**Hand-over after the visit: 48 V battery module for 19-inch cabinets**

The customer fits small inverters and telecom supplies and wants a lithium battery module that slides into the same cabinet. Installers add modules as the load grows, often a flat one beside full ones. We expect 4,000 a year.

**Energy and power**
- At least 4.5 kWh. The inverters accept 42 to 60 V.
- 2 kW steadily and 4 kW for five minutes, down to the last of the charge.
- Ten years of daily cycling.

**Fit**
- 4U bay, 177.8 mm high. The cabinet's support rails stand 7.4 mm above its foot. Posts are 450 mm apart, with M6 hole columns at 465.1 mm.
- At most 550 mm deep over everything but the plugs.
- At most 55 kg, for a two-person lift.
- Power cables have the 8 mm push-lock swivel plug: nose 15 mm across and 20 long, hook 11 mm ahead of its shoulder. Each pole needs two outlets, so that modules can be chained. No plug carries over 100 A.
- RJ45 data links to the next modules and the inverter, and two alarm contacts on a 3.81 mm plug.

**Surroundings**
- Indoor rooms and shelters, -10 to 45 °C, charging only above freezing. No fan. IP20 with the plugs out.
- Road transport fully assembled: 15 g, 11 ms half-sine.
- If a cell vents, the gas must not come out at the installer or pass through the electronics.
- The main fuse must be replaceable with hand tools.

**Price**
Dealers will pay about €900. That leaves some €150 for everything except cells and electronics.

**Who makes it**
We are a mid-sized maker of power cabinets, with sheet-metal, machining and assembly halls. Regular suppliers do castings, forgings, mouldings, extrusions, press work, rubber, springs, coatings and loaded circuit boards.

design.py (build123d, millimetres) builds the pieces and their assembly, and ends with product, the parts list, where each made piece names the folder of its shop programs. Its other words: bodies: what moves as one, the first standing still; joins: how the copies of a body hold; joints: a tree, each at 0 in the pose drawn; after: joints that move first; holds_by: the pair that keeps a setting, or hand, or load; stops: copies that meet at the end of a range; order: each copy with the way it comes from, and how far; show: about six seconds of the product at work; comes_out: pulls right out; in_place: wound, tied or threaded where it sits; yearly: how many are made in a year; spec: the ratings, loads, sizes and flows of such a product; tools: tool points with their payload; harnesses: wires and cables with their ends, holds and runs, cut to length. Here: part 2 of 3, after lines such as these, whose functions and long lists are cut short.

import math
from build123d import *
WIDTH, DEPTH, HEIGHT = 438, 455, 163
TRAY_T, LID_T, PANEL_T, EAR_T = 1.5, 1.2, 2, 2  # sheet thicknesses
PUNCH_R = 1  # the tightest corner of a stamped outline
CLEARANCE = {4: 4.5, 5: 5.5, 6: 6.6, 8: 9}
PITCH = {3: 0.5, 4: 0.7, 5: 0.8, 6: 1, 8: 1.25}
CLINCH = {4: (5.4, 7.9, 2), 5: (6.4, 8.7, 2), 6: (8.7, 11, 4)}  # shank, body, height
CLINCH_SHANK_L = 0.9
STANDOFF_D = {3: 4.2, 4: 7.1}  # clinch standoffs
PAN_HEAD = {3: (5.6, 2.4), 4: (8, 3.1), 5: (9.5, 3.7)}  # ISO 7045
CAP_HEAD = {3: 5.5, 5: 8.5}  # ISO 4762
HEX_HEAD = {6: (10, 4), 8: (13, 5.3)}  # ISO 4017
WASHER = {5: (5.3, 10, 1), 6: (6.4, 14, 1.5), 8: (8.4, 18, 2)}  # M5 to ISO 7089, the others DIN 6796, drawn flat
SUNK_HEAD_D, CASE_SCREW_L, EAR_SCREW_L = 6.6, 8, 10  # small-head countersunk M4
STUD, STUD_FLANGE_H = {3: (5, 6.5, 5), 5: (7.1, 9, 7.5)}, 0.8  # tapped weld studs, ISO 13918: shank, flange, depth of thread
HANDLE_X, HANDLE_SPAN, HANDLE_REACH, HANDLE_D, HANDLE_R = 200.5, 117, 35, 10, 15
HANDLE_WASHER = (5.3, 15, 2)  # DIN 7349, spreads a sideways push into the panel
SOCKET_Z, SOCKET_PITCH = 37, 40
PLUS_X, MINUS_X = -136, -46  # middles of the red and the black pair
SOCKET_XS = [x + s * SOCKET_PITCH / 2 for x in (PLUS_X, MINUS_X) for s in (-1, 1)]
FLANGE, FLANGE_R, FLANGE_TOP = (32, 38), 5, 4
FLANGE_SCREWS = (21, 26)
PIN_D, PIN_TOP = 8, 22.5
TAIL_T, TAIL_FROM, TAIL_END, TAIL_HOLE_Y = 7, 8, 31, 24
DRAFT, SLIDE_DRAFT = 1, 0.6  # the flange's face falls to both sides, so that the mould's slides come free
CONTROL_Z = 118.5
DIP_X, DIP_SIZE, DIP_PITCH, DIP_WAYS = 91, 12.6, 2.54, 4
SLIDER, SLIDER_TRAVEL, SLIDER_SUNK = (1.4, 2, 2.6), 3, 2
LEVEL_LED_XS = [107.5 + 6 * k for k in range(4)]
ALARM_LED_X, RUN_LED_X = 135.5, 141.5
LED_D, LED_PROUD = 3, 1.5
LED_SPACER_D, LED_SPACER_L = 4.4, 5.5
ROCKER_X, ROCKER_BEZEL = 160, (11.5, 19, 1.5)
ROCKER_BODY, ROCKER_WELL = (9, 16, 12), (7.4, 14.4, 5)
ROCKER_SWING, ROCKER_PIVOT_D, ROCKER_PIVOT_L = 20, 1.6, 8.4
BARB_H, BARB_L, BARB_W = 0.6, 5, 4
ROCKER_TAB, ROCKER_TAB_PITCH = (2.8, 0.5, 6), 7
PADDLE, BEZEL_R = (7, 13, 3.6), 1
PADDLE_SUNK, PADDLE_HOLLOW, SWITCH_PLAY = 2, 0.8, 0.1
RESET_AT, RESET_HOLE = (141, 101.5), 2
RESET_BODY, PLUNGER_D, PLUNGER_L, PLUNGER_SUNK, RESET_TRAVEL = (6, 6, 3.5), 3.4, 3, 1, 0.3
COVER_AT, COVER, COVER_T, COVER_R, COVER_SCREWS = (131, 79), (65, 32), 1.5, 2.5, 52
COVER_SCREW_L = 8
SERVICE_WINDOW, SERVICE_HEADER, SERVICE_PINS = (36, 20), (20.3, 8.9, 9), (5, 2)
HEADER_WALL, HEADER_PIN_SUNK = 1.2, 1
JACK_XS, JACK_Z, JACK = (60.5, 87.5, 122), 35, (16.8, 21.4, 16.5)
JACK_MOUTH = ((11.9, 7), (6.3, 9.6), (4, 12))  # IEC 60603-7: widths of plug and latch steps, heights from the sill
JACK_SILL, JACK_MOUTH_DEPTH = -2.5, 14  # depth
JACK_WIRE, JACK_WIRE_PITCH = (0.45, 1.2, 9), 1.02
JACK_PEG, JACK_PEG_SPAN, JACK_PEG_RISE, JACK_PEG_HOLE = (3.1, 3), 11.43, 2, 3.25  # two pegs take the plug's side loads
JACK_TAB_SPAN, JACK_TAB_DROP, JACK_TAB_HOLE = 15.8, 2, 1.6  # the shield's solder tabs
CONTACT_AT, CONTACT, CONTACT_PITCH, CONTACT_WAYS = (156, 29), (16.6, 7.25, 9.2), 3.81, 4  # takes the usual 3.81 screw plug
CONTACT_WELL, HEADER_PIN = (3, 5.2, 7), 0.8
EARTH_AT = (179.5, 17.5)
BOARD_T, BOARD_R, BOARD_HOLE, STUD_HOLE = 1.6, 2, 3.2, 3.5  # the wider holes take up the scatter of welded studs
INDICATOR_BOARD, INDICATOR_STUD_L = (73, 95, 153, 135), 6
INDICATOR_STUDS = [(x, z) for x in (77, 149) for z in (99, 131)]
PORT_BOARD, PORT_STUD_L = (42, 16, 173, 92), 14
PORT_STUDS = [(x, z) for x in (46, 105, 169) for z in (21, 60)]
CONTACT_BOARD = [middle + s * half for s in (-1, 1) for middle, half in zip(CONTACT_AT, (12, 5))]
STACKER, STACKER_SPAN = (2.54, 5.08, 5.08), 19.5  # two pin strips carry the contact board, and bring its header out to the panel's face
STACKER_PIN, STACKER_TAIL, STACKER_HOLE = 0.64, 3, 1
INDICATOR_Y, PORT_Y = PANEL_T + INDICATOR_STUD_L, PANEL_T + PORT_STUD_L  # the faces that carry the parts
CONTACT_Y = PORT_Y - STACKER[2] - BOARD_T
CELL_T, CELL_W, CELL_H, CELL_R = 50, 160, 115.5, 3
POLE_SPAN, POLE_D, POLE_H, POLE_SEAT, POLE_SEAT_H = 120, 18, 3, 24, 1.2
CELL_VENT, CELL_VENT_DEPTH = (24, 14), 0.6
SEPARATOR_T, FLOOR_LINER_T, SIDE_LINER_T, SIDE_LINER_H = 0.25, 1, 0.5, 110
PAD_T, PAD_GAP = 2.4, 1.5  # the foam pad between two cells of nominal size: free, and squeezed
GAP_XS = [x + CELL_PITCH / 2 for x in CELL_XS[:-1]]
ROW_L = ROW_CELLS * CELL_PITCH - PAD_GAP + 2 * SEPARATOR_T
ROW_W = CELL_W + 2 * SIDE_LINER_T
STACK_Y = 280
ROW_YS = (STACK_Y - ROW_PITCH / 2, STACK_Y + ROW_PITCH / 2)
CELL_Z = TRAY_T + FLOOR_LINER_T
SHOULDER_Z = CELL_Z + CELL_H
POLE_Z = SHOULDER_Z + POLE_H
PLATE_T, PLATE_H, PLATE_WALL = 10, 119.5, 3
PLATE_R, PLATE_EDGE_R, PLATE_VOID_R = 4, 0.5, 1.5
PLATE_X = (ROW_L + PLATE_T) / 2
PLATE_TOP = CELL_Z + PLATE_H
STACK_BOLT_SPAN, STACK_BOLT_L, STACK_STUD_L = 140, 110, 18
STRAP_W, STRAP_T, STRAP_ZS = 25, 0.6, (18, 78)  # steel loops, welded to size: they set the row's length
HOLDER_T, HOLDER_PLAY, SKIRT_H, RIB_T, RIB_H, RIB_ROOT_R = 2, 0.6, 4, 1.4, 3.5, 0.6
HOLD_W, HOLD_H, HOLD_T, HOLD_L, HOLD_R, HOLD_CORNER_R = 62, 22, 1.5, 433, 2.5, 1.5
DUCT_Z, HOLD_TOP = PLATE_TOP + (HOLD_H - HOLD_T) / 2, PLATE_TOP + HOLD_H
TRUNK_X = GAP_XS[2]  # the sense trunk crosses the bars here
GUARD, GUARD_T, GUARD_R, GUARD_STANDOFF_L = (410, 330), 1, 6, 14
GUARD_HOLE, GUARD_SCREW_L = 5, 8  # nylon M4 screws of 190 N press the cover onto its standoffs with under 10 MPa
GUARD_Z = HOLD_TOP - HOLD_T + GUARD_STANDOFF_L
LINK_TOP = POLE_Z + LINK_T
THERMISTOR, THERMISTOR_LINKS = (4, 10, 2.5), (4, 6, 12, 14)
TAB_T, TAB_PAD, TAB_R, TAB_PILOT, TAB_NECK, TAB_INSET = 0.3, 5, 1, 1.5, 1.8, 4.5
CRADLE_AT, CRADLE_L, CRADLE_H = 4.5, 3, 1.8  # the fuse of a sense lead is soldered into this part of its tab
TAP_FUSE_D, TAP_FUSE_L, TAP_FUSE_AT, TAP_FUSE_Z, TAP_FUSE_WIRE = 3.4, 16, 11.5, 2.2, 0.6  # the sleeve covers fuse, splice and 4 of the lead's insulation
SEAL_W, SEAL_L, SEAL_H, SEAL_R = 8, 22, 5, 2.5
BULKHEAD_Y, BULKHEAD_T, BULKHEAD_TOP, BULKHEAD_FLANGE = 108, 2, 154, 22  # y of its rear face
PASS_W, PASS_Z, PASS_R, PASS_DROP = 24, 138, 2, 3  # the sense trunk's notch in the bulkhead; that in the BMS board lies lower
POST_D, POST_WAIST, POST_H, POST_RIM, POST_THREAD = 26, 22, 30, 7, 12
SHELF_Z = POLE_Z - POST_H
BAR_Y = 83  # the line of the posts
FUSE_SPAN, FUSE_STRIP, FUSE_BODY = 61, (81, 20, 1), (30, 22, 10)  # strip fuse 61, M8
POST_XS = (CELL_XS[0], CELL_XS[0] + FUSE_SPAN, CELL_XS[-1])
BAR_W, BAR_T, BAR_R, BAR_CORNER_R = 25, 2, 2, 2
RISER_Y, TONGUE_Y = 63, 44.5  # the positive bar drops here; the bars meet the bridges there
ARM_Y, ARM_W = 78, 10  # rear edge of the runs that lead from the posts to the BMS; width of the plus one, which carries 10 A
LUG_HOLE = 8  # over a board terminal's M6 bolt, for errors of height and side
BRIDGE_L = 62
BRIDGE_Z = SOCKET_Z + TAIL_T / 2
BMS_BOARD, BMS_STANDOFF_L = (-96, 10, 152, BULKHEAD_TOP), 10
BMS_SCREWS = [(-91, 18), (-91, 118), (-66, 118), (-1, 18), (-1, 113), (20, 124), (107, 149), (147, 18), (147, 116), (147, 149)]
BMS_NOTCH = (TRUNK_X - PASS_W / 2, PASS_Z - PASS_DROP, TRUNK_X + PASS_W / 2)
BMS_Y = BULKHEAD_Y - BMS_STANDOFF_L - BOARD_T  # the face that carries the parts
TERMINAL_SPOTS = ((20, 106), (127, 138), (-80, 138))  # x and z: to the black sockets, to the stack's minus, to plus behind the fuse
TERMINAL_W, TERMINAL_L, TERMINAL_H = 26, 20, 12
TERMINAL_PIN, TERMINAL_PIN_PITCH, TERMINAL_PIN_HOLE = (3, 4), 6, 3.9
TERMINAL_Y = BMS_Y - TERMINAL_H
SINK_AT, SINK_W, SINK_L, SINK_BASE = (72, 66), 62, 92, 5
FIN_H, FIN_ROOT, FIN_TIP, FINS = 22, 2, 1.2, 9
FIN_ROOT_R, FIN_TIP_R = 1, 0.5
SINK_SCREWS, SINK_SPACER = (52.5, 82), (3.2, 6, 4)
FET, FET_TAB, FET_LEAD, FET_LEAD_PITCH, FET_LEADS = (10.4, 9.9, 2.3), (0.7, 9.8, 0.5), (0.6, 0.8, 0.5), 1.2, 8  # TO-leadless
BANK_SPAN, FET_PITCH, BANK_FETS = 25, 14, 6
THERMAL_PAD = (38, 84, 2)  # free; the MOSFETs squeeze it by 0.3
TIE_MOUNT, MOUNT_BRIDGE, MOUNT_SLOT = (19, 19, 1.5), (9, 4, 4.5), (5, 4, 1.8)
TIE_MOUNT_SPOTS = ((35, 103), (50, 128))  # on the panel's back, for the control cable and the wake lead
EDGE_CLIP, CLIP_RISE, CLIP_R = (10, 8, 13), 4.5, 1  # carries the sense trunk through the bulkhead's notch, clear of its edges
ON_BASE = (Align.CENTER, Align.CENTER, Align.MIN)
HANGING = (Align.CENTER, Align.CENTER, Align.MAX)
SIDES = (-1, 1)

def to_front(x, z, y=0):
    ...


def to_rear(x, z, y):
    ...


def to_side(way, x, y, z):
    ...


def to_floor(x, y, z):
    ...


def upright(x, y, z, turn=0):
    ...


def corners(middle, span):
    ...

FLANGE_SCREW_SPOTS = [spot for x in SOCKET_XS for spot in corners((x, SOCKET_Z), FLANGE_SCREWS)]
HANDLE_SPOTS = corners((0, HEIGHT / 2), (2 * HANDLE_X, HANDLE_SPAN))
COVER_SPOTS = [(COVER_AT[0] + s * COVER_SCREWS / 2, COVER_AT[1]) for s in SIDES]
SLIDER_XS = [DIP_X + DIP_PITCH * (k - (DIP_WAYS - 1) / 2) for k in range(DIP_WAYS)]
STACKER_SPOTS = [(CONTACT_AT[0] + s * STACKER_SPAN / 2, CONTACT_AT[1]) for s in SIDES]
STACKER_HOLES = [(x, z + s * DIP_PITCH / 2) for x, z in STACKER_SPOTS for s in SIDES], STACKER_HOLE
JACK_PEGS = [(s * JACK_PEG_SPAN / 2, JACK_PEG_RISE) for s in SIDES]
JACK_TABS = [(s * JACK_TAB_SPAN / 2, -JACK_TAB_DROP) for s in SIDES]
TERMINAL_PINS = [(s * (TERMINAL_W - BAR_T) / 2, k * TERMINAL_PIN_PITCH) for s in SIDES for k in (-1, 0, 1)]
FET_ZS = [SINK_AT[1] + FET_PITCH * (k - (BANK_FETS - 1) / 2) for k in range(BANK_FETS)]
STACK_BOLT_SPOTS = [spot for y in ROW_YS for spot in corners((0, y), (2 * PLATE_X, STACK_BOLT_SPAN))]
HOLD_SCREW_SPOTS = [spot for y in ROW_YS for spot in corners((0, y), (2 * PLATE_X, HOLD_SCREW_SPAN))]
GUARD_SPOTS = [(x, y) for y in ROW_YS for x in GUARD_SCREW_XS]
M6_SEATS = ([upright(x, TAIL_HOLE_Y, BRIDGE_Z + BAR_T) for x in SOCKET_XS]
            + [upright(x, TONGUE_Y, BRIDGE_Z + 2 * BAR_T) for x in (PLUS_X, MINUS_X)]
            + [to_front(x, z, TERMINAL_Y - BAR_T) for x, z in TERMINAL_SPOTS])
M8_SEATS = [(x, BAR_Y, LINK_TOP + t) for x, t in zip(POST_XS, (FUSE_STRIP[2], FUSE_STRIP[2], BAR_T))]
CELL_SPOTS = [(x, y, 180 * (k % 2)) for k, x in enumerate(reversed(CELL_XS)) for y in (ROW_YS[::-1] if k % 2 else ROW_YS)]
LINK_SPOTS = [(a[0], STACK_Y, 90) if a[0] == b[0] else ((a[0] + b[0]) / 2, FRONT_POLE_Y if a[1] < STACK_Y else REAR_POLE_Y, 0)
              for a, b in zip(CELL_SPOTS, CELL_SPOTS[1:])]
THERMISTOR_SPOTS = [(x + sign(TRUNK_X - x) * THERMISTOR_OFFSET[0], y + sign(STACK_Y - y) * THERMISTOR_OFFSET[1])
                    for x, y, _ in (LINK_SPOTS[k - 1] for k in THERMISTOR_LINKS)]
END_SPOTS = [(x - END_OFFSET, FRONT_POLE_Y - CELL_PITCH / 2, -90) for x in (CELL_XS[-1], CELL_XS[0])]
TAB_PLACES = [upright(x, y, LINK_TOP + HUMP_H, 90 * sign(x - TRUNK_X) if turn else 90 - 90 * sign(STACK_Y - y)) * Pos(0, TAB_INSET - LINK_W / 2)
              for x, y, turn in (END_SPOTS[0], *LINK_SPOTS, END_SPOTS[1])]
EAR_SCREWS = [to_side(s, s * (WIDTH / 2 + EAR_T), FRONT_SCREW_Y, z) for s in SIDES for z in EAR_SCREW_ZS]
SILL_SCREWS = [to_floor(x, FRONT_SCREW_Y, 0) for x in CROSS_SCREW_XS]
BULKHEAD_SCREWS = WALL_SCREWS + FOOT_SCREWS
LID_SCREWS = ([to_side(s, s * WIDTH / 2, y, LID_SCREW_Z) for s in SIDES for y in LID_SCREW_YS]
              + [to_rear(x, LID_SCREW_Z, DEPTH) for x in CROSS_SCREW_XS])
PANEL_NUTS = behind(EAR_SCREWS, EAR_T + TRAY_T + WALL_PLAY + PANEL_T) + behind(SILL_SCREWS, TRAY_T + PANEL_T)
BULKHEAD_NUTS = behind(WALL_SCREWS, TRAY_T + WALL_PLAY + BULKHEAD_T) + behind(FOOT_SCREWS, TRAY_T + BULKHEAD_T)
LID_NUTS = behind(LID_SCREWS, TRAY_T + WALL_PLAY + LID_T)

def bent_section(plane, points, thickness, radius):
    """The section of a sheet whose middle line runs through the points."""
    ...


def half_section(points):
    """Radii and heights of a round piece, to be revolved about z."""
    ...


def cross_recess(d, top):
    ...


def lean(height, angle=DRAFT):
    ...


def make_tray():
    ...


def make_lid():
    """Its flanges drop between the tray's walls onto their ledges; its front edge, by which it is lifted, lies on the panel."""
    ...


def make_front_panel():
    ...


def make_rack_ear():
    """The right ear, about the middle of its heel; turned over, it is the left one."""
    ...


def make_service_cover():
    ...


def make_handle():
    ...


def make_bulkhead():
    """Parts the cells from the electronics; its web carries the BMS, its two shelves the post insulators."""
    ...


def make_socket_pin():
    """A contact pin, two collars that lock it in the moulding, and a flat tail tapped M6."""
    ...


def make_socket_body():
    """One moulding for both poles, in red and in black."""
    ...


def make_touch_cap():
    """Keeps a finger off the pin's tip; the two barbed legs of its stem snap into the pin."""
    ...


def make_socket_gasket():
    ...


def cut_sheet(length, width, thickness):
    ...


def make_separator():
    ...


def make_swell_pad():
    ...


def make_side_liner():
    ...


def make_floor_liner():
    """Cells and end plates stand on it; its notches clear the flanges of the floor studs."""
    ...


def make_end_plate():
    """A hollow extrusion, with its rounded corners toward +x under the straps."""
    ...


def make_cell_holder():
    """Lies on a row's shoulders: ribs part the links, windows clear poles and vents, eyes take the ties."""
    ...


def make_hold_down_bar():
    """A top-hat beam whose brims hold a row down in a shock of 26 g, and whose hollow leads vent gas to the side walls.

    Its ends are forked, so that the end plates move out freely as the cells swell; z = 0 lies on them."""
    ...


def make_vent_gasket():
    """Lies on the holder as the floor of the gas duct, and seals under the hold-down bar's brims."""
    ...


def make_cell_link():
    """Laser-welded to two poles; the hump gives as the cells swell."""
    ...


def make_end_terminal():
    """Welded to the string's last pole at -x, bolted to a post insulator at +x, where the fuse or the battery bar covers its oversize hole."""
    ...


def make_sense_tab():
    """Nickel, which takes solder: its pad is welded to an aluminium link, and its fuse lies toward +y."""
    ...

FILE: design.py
def make_tab_sealant():
    """A bead that keeps damp from the weld between nickel and aluminium, and holds the sleeve so that no solder joint flexes."""
    with BuildPart() as bead:
        with BuildSketch():
            with Locations((0, (SEAL_L - SEAL_W) / 2)):
                SlotOverall(SEAL_L, SEAL_W, rotation=90)
        extrude(amount=SEAL_H)
        fillet(bead.edges().group_by(Axis.Z)[-1], SEAL_R)
        add(make_sense_tab(), mode=Mode.SUBTRACT)
        add(make_tap_fuse(), mode=Mode.SUBTRACT)
    return bead.part


def make_cell_cover():
    with BuildPart() as cover:
        with BuildSketch():
            RectangleRounded(*GUARD, GUARD_R)
            with Locations(*[(x, y - STACK_Y) for x, y in GUARD_SPOTS]):
                Circle(GUARD_HOLE / 2, mode=Mode.SUBTRACT)
        extrude(amount=GUARD_T)
    return cover.part


# ---------------------------------------------------------------- Main conductors
def make_socket_bridge():
    """Joins the tails of a pair of sockets; its tongue has a clinch nut for the main bar."""
    tongue = TONGUE_Y - TAIL_HOLE_Y
    with BuildPart() as bridge:
        with BuildSketch() as blank:
            Rectangle(BRIDGE_L, BAR_W)
            with Locations((0, tongue)):
                Rectangle(BAR_W, BAR_W)
            fillet(blank.vertices(), BAR_CORNER_R)
            with GridLocations(SOCKET_PITCH, 0, 2, 1):
                Circle(CLEARANCE[6] / 2, mode=Mode.SUBTRACT)
            with Locations((0, tongue)):
                Circle(CLINCH[6][0] / 2, mode=Mode.SUBTRACT)
        extrude(amount=BAR_T)
    return bridge.part


def terminal_lug(origin, start, level, spot):
    """A bar's end, which runs back from y = start at this level and folds up onto the board terminal at the spot; about the bar's origin."""
    (x, z), middle, face = spot, level + BAR_T / 2, TERMINAL_Y - BAR_T / 2
    shift = Location(-Vector(origin))
    with BuildPart() as lug:
        line = [(start, middle), (face, middle), (face, z + BAR_W / 2)]
        extrude(shift * bent_section(Plane.YZ.offset(x), line, BAR_T, BAR_R), BAR_W / 2, both=True)
        fillet(lug.edges().filter_by(Axis.Y).group_by(Axis.Z)[-1], BAR_CORNER_R)
        with Locations(shift * to_front(x, z, face)):
            Hole(LUG_HOLE / 2, BAR_T)
    return lug.part


def make_positive_bar():
    """From a bridge's tongue at the origin it rises to the fuse's post; an arm goes on to the BMS."""
    origin, terminal = (PLUS_X, TONGUE_Y, BRIDGE_Z + BAR_T), TERMINAL_SPOTS[2]
    run, head, rise = Vector(POST_XS[1], BAR_Y, POLE_Z) - Vector(origin)
    riser, half = RISER_Y - TONGUE_Y, BAR_T / 2
    with BuildPart() as bar:
        with BuildSketch():
            with Locations((run / 2, 0)):
                RectangleRounded(run + BAR_W, BAR_W, BAR_CORNER_R)
        extrude(amount=BAR_T)
        line = [(0, half), (riser, half), (riser, rise + half), (head + BAR_W / 2, rise + half)]
        extrude(bent_section(Plane.YZ.offset(run), line, BAR_T, BAR_R), BAR_W / 2, both=True)
        fillet(bar.edges().filter_by(Axis.Z).group_by(Axis.Y)[-1], BAR_CORNER_R)
        with BuildSketch(Plane.XY.offset(rise)):
            with Locations((run, ARM_Y - TONGUE_Y)):
                RectangleRounded(terminal[0] - POST_XS[1] + BAR_W / 2, ARM_W, BAR_CORNER_R, align=(Align.MIN, Align.MAX))
        extrude(amount=BAR_T)
        add(terminal_lug(origin, ARM_Y - ARM_W / 2, POLE_Z, terminal))
        Hole(CLEARANCE[6] / 2)
        with Locations((run, head)):
            Hole(CLEARANCE[8] / 2)
    return bar.part


def make_negative_bar():
    """From a bridge's tongue at the origin it runs to the right and rises to the BMS; its long legs give as the panel flexes."""
    origin, terminal = (MINUS_X, TONGUE_Y, BRIDGE_Z + BAR_T), TERMINAL_SPOTS[0]
    run = terminal[0] - MINUS_X
    with BuildPart() as bar:
        with BuildSketch():
            with Locations((run / 2, 0)):
                RectangleRounded(run + BAR_W, BAR_W, BAR_CORNER_R)
        extrude(amount=BAR_T)
        add(terminal_lug(origin, TONGUE_Y, origin[2], terminal))
        Hole(CLEARANCE[6] / 2)
    return bar.part


def make_battery_bar():
    """From the stack's minus post at the origin to the BMS, in a U that gives between the two."""
    origin, terminal = (POST_XS[2], BAR_Y, LINK_TOP), TERMINAL_SPOTS[1]
    half, rear = BAR_W / 2, ARM_Y - BAR_Y
    left, front = terminal[0] - POST_XS[2] - half, rear - BAR_W
    with BuildPart() as bar:
        with BuildSketch() as blank:
            Polygon((left, front), (half, front), (half, half), (-half, half), (-half, rear), (left, rear), align=None)
            fillet(blank.vertices(), BAR_CORNER_R)
        extrude(amount=BAR_T)
        add(terminal_lug(origin, ARM_Y - half, LINK_TOP, terminal))
        Hole(CLEARANCE[8] / 2)
    return bar.part


def make_board_terminal():
    """A copper saddle on six solder pins; z = 0 is the face that the bar lies on.

    Its bolt stands square to the board, which takes the torque in its own plane."""
    side, half = (TERMINAL_W - BAR_T) / 2, BAR_T / 2
    with BuildPart() as terminal:
        line = [(-side, -TERMINAL_H), (-side, -half), (side, -half), (side, -TERMINAL_H)]
        extrude(bent_section(Plane.XZ, line, BAR_T, BAR_R), TERMINAL_L / 2, both=True)
        with BuildSketch(Plane.XY.offset(-TERMINAL_H)):
            with Locations(*TERMINAL_PINS):
                Rectangle(BAR_T, TERMINAL_PIN[0])
        extrude(amount=-TERMINAL_PIN[1])
        fillet(terminal.edges().filter_by(Axis.X).group_by(Axis.Z)[0], PUNCH_R)  # leads the pins into their holes
        Hole(CLINCH[6][0] / 2)
    return terminal.part


# ---------------------------------------------------------------- Boards and their cooling
def bare_board(outline, *holes, notch=None):
    """Its origin is its lower left corner, as seen from the front. Holes: their places and their diameter. Notch, in the top edge: left, bottom, right."""
    left, bottom, right, top = outline
    with BuildPart() as board:
        with BuildSketch() as blank:
            Rectangle(right - left, top - bottom, align=Align.MIN)
            if notch:
                with Locations((notch[0] - left, notch[1] - bottom)):
                    Rectangle(notch[2] - notch[0], top - notch[1], align=Align.MIN, mode=Mode.SUBTRACT)
            fillet(blank.vertices(), BOARD_R)
            for spots, d in holes:
                for x, z in spots:
                    with Locations((x - left, z - bottom)):
                        Circle(d / 2, mode=Mode.SUBTRACT)
        extrude(amount=BOARD_T)
    return board.part


def make_bms_board():
    pins = [(x + across, z + up) for x, z in TERMINAL_SPOTS for across, up in TERMINAL_PINS]
    return bare_board(BMS_BOARD, (BMS_SCREWS + corners(SINK_AT, SINK_SCREWS), BOARD_HOLE), (pins, TERMINAL_PIN_HOLE), notch=BMS_NOTCH)


def make_indicator_board():
    return bare_board(INDICATOR_BOARD, (INDICATOR_STUDS, STUD_HOLE))


def make_port_board():
    pegs, tabs = ([(x + across, JACK_Z + up) for x in JACK_XS for across, up in spots] for spots in (JACK_PEGS, JACK_TABS))
    return bare_board(PORT_BOARD, (PORT_STUDS, STUD_HOLE), (pegs, JACK_PEG_HOLE), (tabs, JACK_TAB_HOLE), STACKER_HOLES)


def make_contact_board():
    return bare_board(CONTACT_BOARD, STACKER_HOLES)


def make_heat_sink():
    """An extrusion whose fins stand upright in the bay."""
    with BuildPart() as sink:
        with BuildSketch(Plane.XZ) as section:
            Rectangle(SINK_W, SINK_BASE, align=(Align.CENTER, Align.MIN))
            with Locations((0, SINK_BASE)), GridLocations((SINK_W - FIN_ROOT) / (FINS - 1), 0, FINS, 1):
                Polygon((-FIN_ROOT / 2, 0), (FIN_ROOT / 2, 0), (FIN_TIP / 2, FIN_H), (-FIN_TIP / 2, FIN_H), align=None)
            heels, roots, tips = section.vertices().group_by(Axis.Y)
            fillet(heels + tips, FIN_TIP_R)
            fillet(roots.sort_by(Axis.X)[1:-1], FIN_ROOT_R)
        extrude(amount=SINK_L / 2, both=True)
        with GridLocations(*SINK_SCREWS, 2, 2):
            Hole(3 / 2, SINK_BASE)
    return sink.part


def make_thermal_pad():
    return cut_sheet(*THERMAL_PAD)


# ---------------------------------------------------------------- Bought units
def make_cell():
    """The plus pole, on the square seat, is toward +y."""
    top = Plane.XY.offset(CELL_H)
    with BuildPart() as cell:
        with BuildSketch():
            RectangleRounded(CELL_T, CELL_W, CELL_R)
        extrude(amount=CELL_H)
        with BuildSketch(top):
            with Locations((0, POLE_SPAN / 2)):
                RectangleRounded(POLE_SEAT, POLE_SEAT, CELL_R)
            with Locations((0, -POLE_SPAN / 2)):
                Circle(POLE_SEAT / 2)
        extrude(amount=POLE_SEAT_H)
        with Locations(top), GridLocations(0, POLE_SPAN, 1, 2):
            Cylinder(POLE_D / 2, POLE_H, align=ON_BASE)
        with BuildSketch(top):
            SlotOverall(*CELL_VENT, rotation=90)
        extrude(amount=-CELL_VENT_DEPTH, mode=Mode.SUBTRACT)
    return cell.part


def make_strap():
    length = 2 * PLATE_X + PLATE_T
    with BuildPart() as strap:
        with BuildSketch():
            RectangleRounded(length + 2 * STRAP_T, ROW_W + 2 * STRAP_T, PLATE_R + STRAP_T)
            RectangleRounded(length, ROW_W, PLATE_R, mode=Mode.SUBTRACT)
        extrude(amount=STRAP_W)
    return strap.part


def make_thermistor():
    with BuildPart() as sensor:
        Box(*THERMISTOR, align=ON_BASE)
        fillet(sensor.edges().filter_by(Axis.Y).group_by(Axis.Z)[-1], 1)
    return sensor.part


def make_post_insulator():
    with BuildPart() as post:
        with BuildSketch():
            RegularPolygon(POST_WAIST / 2, 6, major_radius=False)
        extrude(amount=POST_H)
        with Locations((0, 0, POST_RIM / 2), (0, 0, POST_H - POST_RIM / 2)):
            Cylinder(POST_D / 2, POST_RIM)
        with Locations((0, 0, 0), (0, 0, POST_H)):
            Hole(8 / 2, POST_THREAD)
    return post.part


def make_fuse():
    with BuildPart() as fuse:
        with Locations((0, 0, FUSE_STRIP[2] / 2)):
            Box(*FUSE_BODY)
        fillet(fuse.edges().filter_by(Axis.X), 2)
        with BuildSketch():
            RectangleRounded(*FUSE_STRIP[:2], 3)
            with GridLocations(FUSE_SPAN, 0, 2, 1):
                Circle(CLEARANCE[8] / 2, mode=Mode.SUBTRACT)
        extrude(amount=FUSE_STRIP[2])
    return fuse.part


def make_tap_fuse():
    """It comes spliced to its sense lead and sleeved. About its tab's origin: its cranked wire lies in the cradle, and the lead leaves toward +y."""
    low, crank = TAB_T + TAP_FUSE_WIRE / 2, CRADLE_AT + CRADLE_L + TAP_FUSE_WIRE
    with BuildPart() as fuse:
        line = [(CRADLE_AT, low), (crank, low), (crank + TAP_FUSE_Z - low, TAP_FUSE_Z), (TAP_FUSE_AT, TAP_FUSE_Z)]
        extrude(bent_section(Plane.YZ, line, TAP_FUSE_WIRE, TAP_FUSE_WIRE), TAP_FUSE_WIRE / 2, both=True)
        with Locations(to_rear(0, TAP_FUSE_Z, TAP_FUSE_AT)):
            Cylinder(TAP_FUSE_D / 2, TAP_FUSE_L, align=ON_BASE)
    return fuse.part


def make_mosfet():
    """The drain tab is toward +x; the gate and seven source leads are toward -x."""
    with BuildPart() as fet:
        Box(*FET, align=ON_BASE)
        chamfer(fet.edges().group_by(Axis.Z)[-1], 0.3)
        with Locations((FET[0] / 2, 0)):
            Box(*FET_TAB, align=(Align.MIN, Align.CENTER, Align.MIN))
        with Locations((-FET[0] / 2, 0)), GridLocations(0, FET_LEAD_PITCH, 1, FET_LEADS):
            Box(*FET_LEAD, align=(Align.MAX, Align.CENTER, Align.MIN))
    return fet.part


def make_jack():
    with BuildPart() as jack:
        Box(*JACK, align=ON_BASE)
        with BuildSketch(Plane.XY.offset(JACK[2])):
            with Locations((0, JACK_SILL)):
                for step in JACK_MOUTH:
                    Rectangle(*step, align=(Align.CENTER, Align.MIN))
        extrude(amount=-JACK_MOUTH_DEPTH, mode=Mode.SUBTRACT)
        with Locations((0, JACK_SILL, JACK[2] - JACK_MOUTH_DEPTH)), GridLocations(JACK_WIRE_PITCH, 0, 8, 1):
            Box(*JACK_WIRE, align=(Align.CENTER, Align.MIN, Align.MIN))
        with Locations(*JACK_PEGS):
            Cylinder(JACK_PEG[0] / 2, JACK_PEG[1], align=HANGING)
    return jack.part


def make_contact_header():
    with BuildPart() as header:
        Box(*CONTACT, align=ON_BASE)
        with Locations((0, 0, CONTACT[2] - CONTACT_WELL[2])), GridLocations(CONTACT_PITCH, 0, CONTACT_WAYS, 1):
            Box(*CONTACT_WELL, align=ON_BASE, mode=Mode.SUBTRACT)
            Box(HEADER_PIN, HEADER_PIN, CONTACT_WELL[2] - HEADER_PIN_SUNK, align=ON_BASE)
    return header.part


def make_stacker():
    with BuildPart() as strip:
        Box(*STACKER, align=ON_BASE)
        chamfer(strip.edges().filter_by(Axis.Z), 0.3)
        with Locations((0, 0, STACKER[2] / 2)), GridLocations(0, DIP_PITCH, 1, 2):
            Box(STACKER_PIN, STACKER_PIN, STACKER[2] + 2 * STACKER_TAIL)
    return strip.part


def make_service_header():
    with BuildPart() as header:
        Box(*SERVICE_HEADER, align=ON_BASE)
        offset(amount=-HEADER_WALL, openings=header.faces().sort_by(Axis.Z)[-1])
        with GridLocations(DIP_PITCH, DIP_PITCH, *SERVICE_PINS):
            Box(HEADER_PIN, HEADER_PIN, SERVICE_HEADER[2] - HEADER_PIN_SUNK, align=ON_BASE)
    return header.part


def make_tie_mount():
    with BuildPart() as mount:
        Box(*TIE_MOUNT, align=ON_BASE)
        Box(*MOUNT_BRIDGE, align=ON_BASE)
        with Locations((0, 0, TIE_MOUNT[2])):
            Box(*MOUNT_SLOT, align=ON_BASE, mode=Mode.SUBTRACT)
    return mount.part


def make_edge_clip():
    """z = 0 is the sheet's edge; the tie passes above it."""
    with BuildPart() as clip:
        with Locations((0, 0, CLIP_RISE)):
            Box(*EDGE_CLIP, align=HANGING)
        fillet(clip.edges().filter_by(Axis.X).group_by(Axis.Z)[-1], CLIP_R)
        Box(EDGE_CLIP[0], BULKHEAD_T, EDGE_CLIP[2], align=HANGING, mode=Mode.SUBTRACT)
        with Locations((0, 0, TIE_MOUNT[2])):
            Box(EDGE_CLIP[0], MOUNT_SLOT[0], MOUNT_SLOT[2], align=ON_BASE, mode=Mode.SUBTRACT)
    return clip.part


def make_address_switch():
    with BuildPart() as switch:
        Box(DIP_SIZE, DIP_SIZE, INDICATOR_Y, align=ON_BASE)
        with Locations((0, 0, INDICATOR_Y)), GridLocations(DIP_PITCH, 0, DIP_WAYS, 1):
            Box(SLIDER[0] + SWITCH_PLAY, SLIDER[1] + SLIDER_TRAVEL, SLIDER_SUNK, align=HANGING, mode=Mode.SUBTRACT)
    return switch.part


def make_address_slider():
    with BuildPart() as slider:
        Box(*SLIDER, align=ON_BASE)
        chamfer(slider.edges().filter_by(Axis.X).group_by(Axis.Z)[-1], 0.3)
    return slider.part


def make_led():
    """A 3 mm lamp on its spacer."""
    dome = INDICATOR_Y + LED_PROUD - LED_D / 2
    with BuildPart() as led:
        Cylinder(LED_SPACER_D / 2, LED_SPACER_L, align=ON_BASE)
        Cylinder(LED_D / 2, dome, align=ON_BASE)
        with Locations((0, 0, dome)):
            Sphere(LED_D / 2)
    return led.part


def make_reset_switch():
    with BuildPart() as switch:
        Box(*RESET_BODY, align=ON_BASE)
        with Locations((0, 0, RESET_BODY[2])):
            Hole((PLUNGER_D + SWITCH_PLAY) / 2, PLUNGER_SUNK + RESET_TRAVEL)
    return switch.part


def make_reset_plunger():
    with BuildPart() as plunger:
        Cylinder(PLUNGER_D / 2, PLUNGER_L, align=ON_BASE)
    return plunger.part


def make_rocker_case():
    """z = 0 is the panel's face; two barbs catch behind the panel."""
    end = ROCKER_BODY[1] / 2
    with BuildPart() as case:
        with BuildSketch():
            RectangleRounded(*ROCKER_BEZEL[:2], BEZEL_R)
        extrude(amount=ROCKER_BEZEL[2])
        chamfer(case.edges().group_by(Axis.Z)[-1], BEZEL_R / 2)
        Box(*ROCKER_BODY, align=HANGING)
        with BuildSketch(Plane.YZ):
            Polygon((end, -PANEL_T), (end, -PANEL_T - BARB_L), (end + BARB_H, -PANEL_T), align=None)
            mirror(about=Plane.YZ)
        extrude(amount=BARB_W / 2, both=True)
        with Locations((0, 0, -ROCKER_BODY[2])), GridLocations(0, ROCKER_TAB_PITCH, 1, 2):
            Box(*ROCKER_TAB, align=HANGING)
        with Locations((0, 0, ROCKER_BEZEL[2])):
            Box(*ROCKER_WELL, align=HANGING, mode=Mode.SUBTRACT)
        Cylinder((ROCKER_PIVOT_D + SWITCH_PLAY) / 2, ROCKER_PIVOT_L + 2 * SWITCH_PLAY, rotation=(0, 90, 0), mode=Mode.SUBTRACT)
    return case.part


def make_rocker():
    width, length, height = PADDLE
    with BuildPart() as rocker:
        with BuildSketch(Plane.YZ):
            with BuildLine():
                Polyline((-length / 2, height), (-length / 2, -PADDLE_SUNK), (length / 2, -PADDLE_SUNK), (length / 2, height))
                ThreePointArc((length / 2, height), (0, height - PADDLE_HOLLOW), (-length / 2, height))
            make_face()
        extrude(amount=width / 2, both=True)
        Cylinder(ROCKER_PIVOT_D / 2, ROCKER_PIVOT_L, rotation=(0, 90, 0))
    return rocker.part


# ---------------------------------------------------------------- Standard parts
def make_case_screw(length):
    head = SUNK_HEAD_D / 2
    with BuildPart() as screw:
        revolve(half_section([(0, -length), (2, -length), (2, 2 - head), (head, 0), (0, 0)]), Axis.Z)
        extrude(cross_recess(3.4, 0), -1.6, mode=Mode.SUBTRACT)
    return screw.part


def make_pan_screw(d, length):
    across, high = PAN_HEAD[d]
    with BuildPart() as screw:
        Cylinder(across / 2, high, align=ON_BASE)
        fillet(screw.edges().sort_by(Axis.Z)[-1], 0.55 * high)
        Cylinder(d / 2, length, align=HANGING)
        extrude(cross_recess(d, high), -0.6 * high, mode=Mode.SUBTRACT)
    return screw.part


def make_button_screw(d, length):
    across, high = 1.9 * d, 0.55 * d  # ISO 7380
    with BuildPart() as screw:
        with BuildSketch(Plane.XZ):
            with BuildLine():
                Polyline((0.4 * d, high), (0, high), (0, -length), (d / 2, -length), (d / 2, 0), (across / 2, 0), (across / 2, 0.15 * high))
                RadiusArc((0.4 * d, high), (across / 2, 0.15 * high), d)
            make_face()
        revolve(axis=Axis.Z)
        with BuildSketch(Plane.XY.offset(high)):
            RegularPolygon(0.31 * d, 6, major_radius=False)
        extrude(amount=-0.6 * high, mode=Mode.SUBTRACT)
    return screw.part


def make_cap_screw(d, length):
    with BuildPart() as screw:
        Cylinder(CAP_HEAD[d] / 2, d, align=ON_BASE)
        Cylinder(d / 2, length, align=HANGING)
        with BuildSketch(Plane.XY.offset(d)):
            RegularPolygon(0.4 * d, 6, major_radius=False)
        extrude(amount=-0.55 * d, mode=Mode.SUBTRACT)
    return screw.part


def make_hex_bolt(d, length):
    flats, high = HEX_HEAD[d]
    with BuildPart() as bolt:
        with BuildSketch():
            RegularPolygon(flats / 2, 6, major_radius=False)
        extrude(amount=high)
        Cylinder(d / 2, length, align=HANGING)
    return bolt.part


def make_ring(bore, outside, length):
    """A washer, spacer or clinch standoff."""
    with BuildPart() as ring:
        Cylinder(outside / 2, length, align=ON_BASE)
        Hole(bore / 2)
    return ring.part


def make_clinch_nut(d):
    shank, body, high = CLINCH[d]
    with BuildPart() as nut:
        Cylinder(body / 2, high, align=ON_BASE)
        Cylinder(shank / 2, CLINCH_SHANK_L, align=HANGING)
        Hole(d / 2)
    return nut.part


def make_weld_stud(d, length):
    shank, flange, tapped = STUD[d]
    with BuildPart() as stud:
        Cylinder(shank / 2, length, align=ON_BASE)
        Cylinder(flange / 2, STUD_FLANGE_H, align=ON_BASE)
        with Locations((0, 0, length)):
            Hole(d / 2, tapped)
    return stud.part


if __name__ == "__main__":
    ear, handle, led, jack, slider = make_rack_ear(), make_handle(), make_led(), make_jack(), make_address_slider()
    socket, pin, cap, gasket, bridge = make_socket_body(), make_socket_pin(), make_touch_cap(), make_socket_gasket(), make_socket_bridge()
    cell, separator, pad, liner, plate = make_cell(), make_separator(), make_swell_pad(), make_side_liner(), make_end_plate()
    strap, holder, hold_down, link, end_terminal = make_strap(), make_cell_holder(), make_hold_down_bar(), make_cell_link(), make_end_terminal()
    thermistor, post, board_terminal, mosfet = make_thermistor(), make_post_insulator(), make_board_terminal(), make_mosfet()
    sense_tab, tap_fuse, sealant, vent_gasket, stacker = make_sense_tab(), make_tap_fuse(), make_tab_sealant(), make_vent_gasket(), make_stacker()
    case_screw, ear_screw = make_case_screw(CASE_SCREW_L), make_case_screw(EAR_SCREW_L)
    socket_screw, cover_screw, guard_screw = make_button_screw(4, 10), make_pan_screw(4, COVER_SCREW_L), make_pan_screw(4, GUARD_SCREW_L)
    m3x6, m3x10 = make_pan_screw(3, 6), make_pan_screw(3, 10)
    bms_screw, m5x12, stack_bolt = make_cap_screw(3, 6), make_cap_screw(5, 12), make_cap_screw(5, STACK_BOLT_L)
    m6x12, m8x14, m8x16 = make_hex_bolt(6, 12), make_hex_bolt(8, 14), make_hex_bolt(8, 16)
    nut = {d: make_clinch_nut(d) for d in CLINCH}
    washer = {d: make_ring(*sizes) for d, sizes in WASHER.items()}
    handle_washer, sink_spacer, tie_mount = make_ring(*HANDLE_WASHER), make_ring(*SINK_SPACER), make_tie_mount()
    bms_standoff, guard_standoff = make_ring(3, STANDOFF_D[3], BMS_STANDOFF_L), make_ring(4, STANDOFF_D[4], GUARD_STANDOFF_L)
    indicator_stud, port_stud, stack_stud = make_weld_stud(3, INDICATOR_STUD_L), make_weld_stud(3, PORT_STUD_L), make_weld_stud(5, STACK_STUD_L)
    sink_y = BMS_Y - SINK_SPACER[2]

    assembly = Compound(children=[
        upright(0, 0, 0) * make_tray(),  # Tray-1
        upright(0, 0, HEIGHT) * make_lid(),  # Lid-1
        upright(0, 0, 0) * make_front_panel(),  # Front panel-1
        *[Location((s * WIDTH / 2, 0, HEIGHT / 2), (0, 90 - 90 * s, 0)) * ear for s in SIDES],  # Rack ear
        *[place * ear_screw for place in EAR_SCREWS],  # Ear screw
        *[place * case_screw for place in SILL_SCREWS],  # Sill screw
        *[place * case_screw for place in LID_SCREWS],  # Lid screw
        *[place * nut[4] for place in PANEL_NUTS],  # Panel nut
        *[place * nut[4] for place in LID_NUTS],  # Lid nut
        *[to_front(s * HANDLE_X, HEIGHT / 2) * handle for s in SIDES],  # Handle
        *[to_rear(x, z, PANEL_T) * handle_washer for x, z in HANDLE_SPOTS],  # Handle washer
        *[to_rear(x, z, PANEL_T + HANDLE_WASHER[2]) * m5x12 for x, z in HANDLE_SPOTS],  # Handle screw
        to_front(*COVER_AT) * make_service_cover(),  # Service cover-1
        *[to_front(x, z, -COVER_T) * cover_screw for x, z in COVER_SPOTS],  # Cover screw
        *[to_rear(x, z, PANEL_T) * nut[4] for x, z in COVER_SPOTS],  # Cover nut
        to_rear(*EARTH_AT, PANEL_T) * nut[5],  # Earth nut-1
        to_front(*EARTH_AT) * washer[5],  # Earth washer-1
        to_front(*EARTH_AT, -WASHER[5][2]) * make_pan_screw(5, 10),  # Earth screw-1

        *[to_front(x, SOCKET_Z) * socket for x in SOCKET_XS[:2]],  # Red socket
        *[to_front(x, SOCKET_Z) * socket for x in SOCKET_XS[2:]],  # Black socket
        *[to_front(x, SOCKET_Z) * pin for x in SOCKET_XS],  # Socket pin
        *[to_front(x, SOCKET_Z, -PIN_TOP) * cap for x in SOCKET_XS[:2]],  # Red touch cap
        *[to_front(x, SOCKET_Z, -PIN_TOP) * cap for x in SOCKET_XS[2:]],  # Black touch cap
        *[to_front(x, SOCKET_Z) * gasket for x in SOCKET_XS],  # Socket gasket

        *[to_front(x, z, lean(FLANGE_SCREWS[0] / 2, SLIDE_DRAFT) - FLANGE_TOP) * socket_screw for x, z in FLANGE_SCREW_SPOTS],  # Socket screw
        *[to_rear(x, z, PANEL_T) * nut[4] for x, z in FLANGE_SCREW_SPOTS],  # Socket nut
        *[upright(x, TAIL_HOLE_Y, BRIDGE_Z) * bridge for x in (PLUS_X, MINUS_X)],  # Socket bridge
        *[to_floor(x, TONGUE_Y, BRIDGE_Z) * nut[6] for x in (PLUS_X, MINUS_X)],  # Bridge nut

        to_front(*INDICATOR_BOARD[:2], INDICATOR_Y + BOARD_T) * make_indicator_board(),  # Indicator board-1
        *[to_rear(x, z, PANEL_T) * indicator_stud for x, z in INDICATOR_STUDS],  # Indicator stud
        *[to_rear(x, z, INDICATOR_Y + BOARD_T) * m3x6 for x, z in INDICATOR_STUDS],  # Indicator screw
        to_front(DIP_X, CONTROL_Z, INDICATOR_Y) * make_address_switch(),  # Address switch-1
        *[to_front(x, CONTROL_Z - SLIDER_TRAVEL / 2, SLIDER_SUNK) * slider for x in SLIDER_XS],  # Address slider
        *[to_front(x, CONTROL_Z, INDICATOR_Y) * led for x in (*LEVEL_LED_XS, RUN_LED_X)],  # Green LED
        to_front(ALARM_LED_X, CONTROL_Z, INDICATOR_Y) * led,  # Red LED-1
        to_front(*RESET_AT, INDICATOR_Y) * make_reset_switch(),  # Reset switch-1
        to_front(*RESET_AT, INDICATOR_Y - RESET_BODY[2] + PLUNGER_SUNK) * make_reset_plunger(),  # Reset plunger-1
        to_front(ROCKER_X, CONTROL_Z) * make_rocker_case(),  # Rocker case-1
        to_front(ROCKER_X, CONTROL_Z) * Rot(ROCKER_SWING / 2, 0, 0) * make_rocker(),  # Rocker-1
        to_front(*PORT_BOARD[:2], PORT_Y + BOARD_T) * make_port_board(),  # Port board-1
        *[to_rear(x, z, PANEL_T) * port_stud for x, z in PORT_STUDS],  # Port stud
        *[to_rear(x, z, PORT_Y + BOARD_T) * m3x6 for x, z in PORT_STUDS],  # Port screw
        *[to_front(x, JACK_Z, PORT_Y) * jack for x in JACK_XS],  # Jack
        *[to_front(x, z, PORT_Y) * stacker for x, z in STACKER_SPOTS],  # Stacker
        to_front(*CONTACT_BOARD[:2], CONTACT_Y + BOARD_T) * make_contact_board(),  # Contact board-1
        to_front(*CONTACT_AT, CONTACT_Y) * make_contact_header(),  # Contact header-1
        to_front(*COVER_AT, PORT_Y) * make_service_header(),  # Service header-1

        upright(0, STACK_Y, TRAY_T) * make_floor_liner(),  # Floor liner-1
        *[upright(x, y, CELL_Z, turn) * cell for x, y, turn in CELL_SPOTS],  # Cell
        *[to_side(-s, s * ROW_L / 2, y, CELL_Z + CELL_H / 2) * separator for y in ROW_YS for s in SIDES],  # Separator
        *[to_side(1, x - PAD_T / 2, y, CELL_Z + CELL_H / 2) * pad for y in ROW_YS for x in GAP_XS],  # Swell pad
        *[upright(s * PLATE_X, y, CELL_Z, 90 - 90 * s) * plate for y in ROW_YS for s in SIDES],  # End plate
        *[Location((0, y + s * CELL_W / 2, CELL_Z + SIDE_LINER_H / 2), (-90 * s, 0, 0)) * liner for y in ROW_YS for s in SIDES],  # Side liner
        *[upright(0, y, z) * strap for y in ROW_YS for z in STRAP_ZS],  # Strap
        *[upright(0, y, SHOULDER_Z) * holder for y in ROW_YS],  # Cell holder
        *[upright(x, y, POLE_Z, turn) * link for x, y, turn in LINK_SPOTS],  # Cell link
        *[upright(x, y, POLE_Z, turn) * end_terminal for x, y, turn in END_SPOTS],  # End terminal
        *[place * sense_tab for place in TAB_PLACES],  # Sense tab
        *[place * tap_fuse for place in TAB_PLACES],  # Tap fuse
        *[place * sealant for place in TAB_PLACES],  # Tab sealant
        *[upright(x, y, LINK_TOP) * thermistor for x, y in THERMISTOR_SPOTS],  # Thermistor
        *[upright(0, y, PLATE_TOP) * hold_down for y in ROW_YS],  # Hold-down bar
        *[upright(0, y, SHOULDER_Z + HOLDER_T) * vent_gasket for y in ROW_YS],  # Vent gasket
        *[upright(x, y, PLATE_TOP + HOLD_T) * washer[5] for x, y in HOLD_SCREW_SPOTS],  # Hold-down washer
        *[upright(x, y, PLATE_TOP + HOLD_T + WASHER[5][2]) * m5x12 for x, y in HOLD_SCREW_SPOTS],  # Hold-down screw
        *[upright(x, y, TRAY_T) * stack_stud for x, y in STACK_BOLT_SPOTS],  # Stack stud
        *[upright(x, y, PLATE_TOP) * washer[5] for x, y in STACK_BOLT_SPOTS],  # Stack washer
        *[upright(x, y, PLATE_TOP + WASHER[5][2]) * stack_bolt for x, y in STACK_BOLT_SPOTS],  # Stack bolt
        upright(0, STACK_Y, GUARD_Z) * make_cell_cover(),  # Cell cover-1
        *[upright(x, y, HOLD_TOP - HOLD_T) * guard_standoff for x, y in GUARD_SPOTS],  # Cell cover standoff
        *[upright(x, y, GUARD_Z + GUARD_T) * guard_screw for x, y in GUARD_SPOTS],  # Cell cover screw

        upright(0, BULKHEAD_Y, 0) * make_bulkhead(),  # Bulkhead-1
        *[place * case_screw for place in BULKHEAD_SCREWS],  # Bulkhead screw
        *[place * nut[4] for place in BULKHEAD_NUTS],  # Bulkhead nut
        *[upright(x, BAR_Y, SHELF_Z) * post for x in POST_XS],  # Post insulator
        *[to_floor(x, BAR_Y, SHELF_Z - BULKHEAD_T) * washer[8] for x in POST_XS],  # Post washer
        *[to_floor(x, BAR_Y, SHELF_Z - BULKHEAD_T - WASHER[8][2]) * m8x14 for x in POST_XS],  # Post bolt
        to_front(*BMS_BOARD[:2], BMS_Y + BOARD_T) * make_bms_board(),  # BMS board-1
        *[to_front(x, z, BULKHEAD_Y) * bms_standoff for x, z in BMS_SCREWS],  # BMS standoff
        *[to_front(x, z, BMS_Y) * bms_screw for x, z in BMS_SCREWS],  # BMS screw
        *[to_front(SINK_AT[0] - BANK_SPAN / 2, z, BMS_Y) * mosfet for z in FET_ZS],  # MOSFET
        *[to_front(SINK_AT[0] + BANK_SPAN / 2, z, BMS_Y) * Rot(0, 0, 180) * mosfet for z in FET_ZS],  # Discharge MOSFET
        to_rear(*SINK_AT, sink_y) * make_thermal_pad(),  # Thermal pad-1
        to_front(*SINK_AT, sink_y) * make_heat_sink(),  # Heat sink-1
        *[to_front(x, z, BMS_Y) * sink_spacer for x, z in corners(SINK_AT, SINK_SCREWS)],  # Sink spacer
        *[to_rear(x, z, BMS_Y + BOARD_T) * m3x10 for x, z in corners(SINK_AT, SINK_SCREWS)],  # Sink screw
        *[to_front(x, z, TERMINAL_Y) * board_terminal for x, z in TERMINAL_SPOTS],  # Board terminal
        *[to_rear(x, z, TERMINAL_Y + BAR_T) * nut[6] for x, z in TERMINAL_SPOTS],  # Terminal nut
        upright(PLUS_X, TONGUE_Y, BRIDGE_Z + BAR_T) * make_positive_bar(),  # Positive bar-1
        upright(MINUS_X, TONGUE_Y, BRIDGE_Z + BAR_T) * make_negative_bar(),  # Negative bar-1
        upright(POST_XS[2], BAR_Y, LINK_TOP) * make_battery_bar(),  # Battery bar-1
        upright(POST_XS[0] + FUSE_SPAN / 2, BAR_Y, LINK_TOP) * make_fuse(),  # Fuse-1
        *[seat * washer[6] for seat in M6_SEATS],  # Conical washer M6
        *[seat * Pos(0, 0, WASHER[6][2]) * m6x12 for seat in M6_SEATS],  # Bar bolt M6
        *[upright(*seat) * washer[8] for seat in M8_SEATS],  # Conical washer M8
        *[upright(x, y, z + WASHER[8][2]) * m8x16 for x, y, z in M8_SEATS],  # Bar bolt M8
        *[to_rear(x, z, PANEL_T) * tie_mount for x, z in TIE_MOUNT_SPOTS],  # Tie mount
        *[upright(TRUNK_X, y, HOLD_TOP, 90) * tie_mount for y in ROW_YS],  # Trunk mount
        upright(TRUNK_X, BULKHEAD_Y - BULKHEAD_T / 2, PASS_Z) * make_edge_clip(),  # Edge clip-1
    ])


# ---------------------------------------------------------------- Product
UP, DOWN, FRONT, REAR, LEFT, RIGHT = [0, 0, 1], [0, 0, -1], [0, -1, 0], [0, 1, 0], [-1, 0, 0], [1, 0, 0]
WHITE, GREY, ORANGE, RED, BLACK = "#f2f2f6 paint", "#c8c8ce paint", "#f07818 plastic", "#d8222e plastic", "#232325 plastic"


def copies(name, last, first=1):
    return [f"{name}-{k}" for k in range(first, last + 1)]


def made(folder, material, finish, **more):
    return {"folder": folder, "material": material, "finish": finish, **more}


def bought(name, material, finish, grams, **more):
    return {"bought": name, "material": material, "finish": finish, "grams": grams, **more}


def thread(d, start, end, male=False):
    return {"male": male, "d": d, "pitch": PITCH[d], "from": [0, 0, start], "to": [0, 0, end]}


def put(names, way=None, travel=20):
    step = {"put": [names] if isinstance(names, str) else names}
    return {**step, "from": way, "travel": travel} if way else step


def joined(names, to, how):
    """Each of the copies to one other, or to its own partner in a list."""
    return [[a, b, how] for a, b in zip(names, [to] * len(names) if isinstance(to, str) else to)]


def sunk_screw(length):
    return bought(f"countersunk screw M4x{length}, small head {SUNK_HEAD_D}, cross recess", "steel", "zinc steel", length / 10,
                  threads=[thread(4, (4 - SUNK_HEAD_D) / 2, -length, male=True)])


def weld_stud(d, length, grams):
    shank, _, tapped = STUD[d]
    return bought(f"tapped weld stud ISO 13918, M{d} in {shank} x {length}", "mild steel S235", "steel", grams, threads=[thread(d, length, length - tapped)])


ROCKER_SWITCH = "snap-in rocker switch 11.5 x 19, on-off, 60 V DC 1 A"
DIP_SWITCH = "DIP switch 4-way, raised, 24 V 25 mA"
TACT_SWITCH = "tactile switch 6 x 6 x 5.5, 12 V 50 mA"
SOCKETS = copies("Red socket", 2) + copies("Black socket", 2)
TOUCH_CAPS = copies("Red touch cap", 2) + copies("Black touch cap", 2)
MOSFETS = copies("MOSFET", BANK_FETS) + copies("Discharge MOSFET", BANK_FETS)
LEDS = copies("Green LED", 5) + ["Red LED-1"]
PORTS = copies("Jack", 3) + copies("Stacker", 2) + ["Service header-1"]
# The cells of each row, from left to right
ROWS = [[f"Cell-{k}" for k, spot in enumerate(CELL_SPOTS, 1) if spot[1] == y][::-1] for y in ROW_YS]
ROW_PADS = [copies("Swell pad", 7), copies("Swell pad", 14, 8)]
LINKS = ["End terminal-1", *copies("Cell link", 15), "End terminal-2"]
TABS, TAP_FUSES, SEALANTS = (copies(name, len(LINKS)) for name in ("Sense tab", "Tap fuse", "Tab sealant"))
UNSCREWED = 360 * math.ceil(max(COVER_SCREW_L, CASE_SCREW_L) / PITCH[4])
COVER_FREED = {f"cover screw {k}": UNSCREWED for k in (1, 2)}
LID_FREED = {f"lid screw {k}": UNSCREWED for k in range(1, len(LID_SCREWS) + 1)}


def row_steps(row):
    """A row's cells are gauged and its pads picked; it is stacked from its left end plate and pressed, until its straps drop over it."""
    left, right = 2 * row + 1, 2 * row + 2
    layers = [name for pair in zip(ROWS[row], ROW_PADS[row]) for name in pair] + ROWS[row][-1:]
    return [put(f"End plate-{left}"),
            *[put(name, RIGHT) for name in (f"Separator-{left}", *layers, f"Separator-{right}", f"End plate-{right}")],
            put(f"Side liner-{left}", FRONT), put(f"Side liner-{right}", REAR),
            put(f"Strap-{left}", UP, PLATE_H), put(f"Strap-{right}", UP, PLATE_H)]
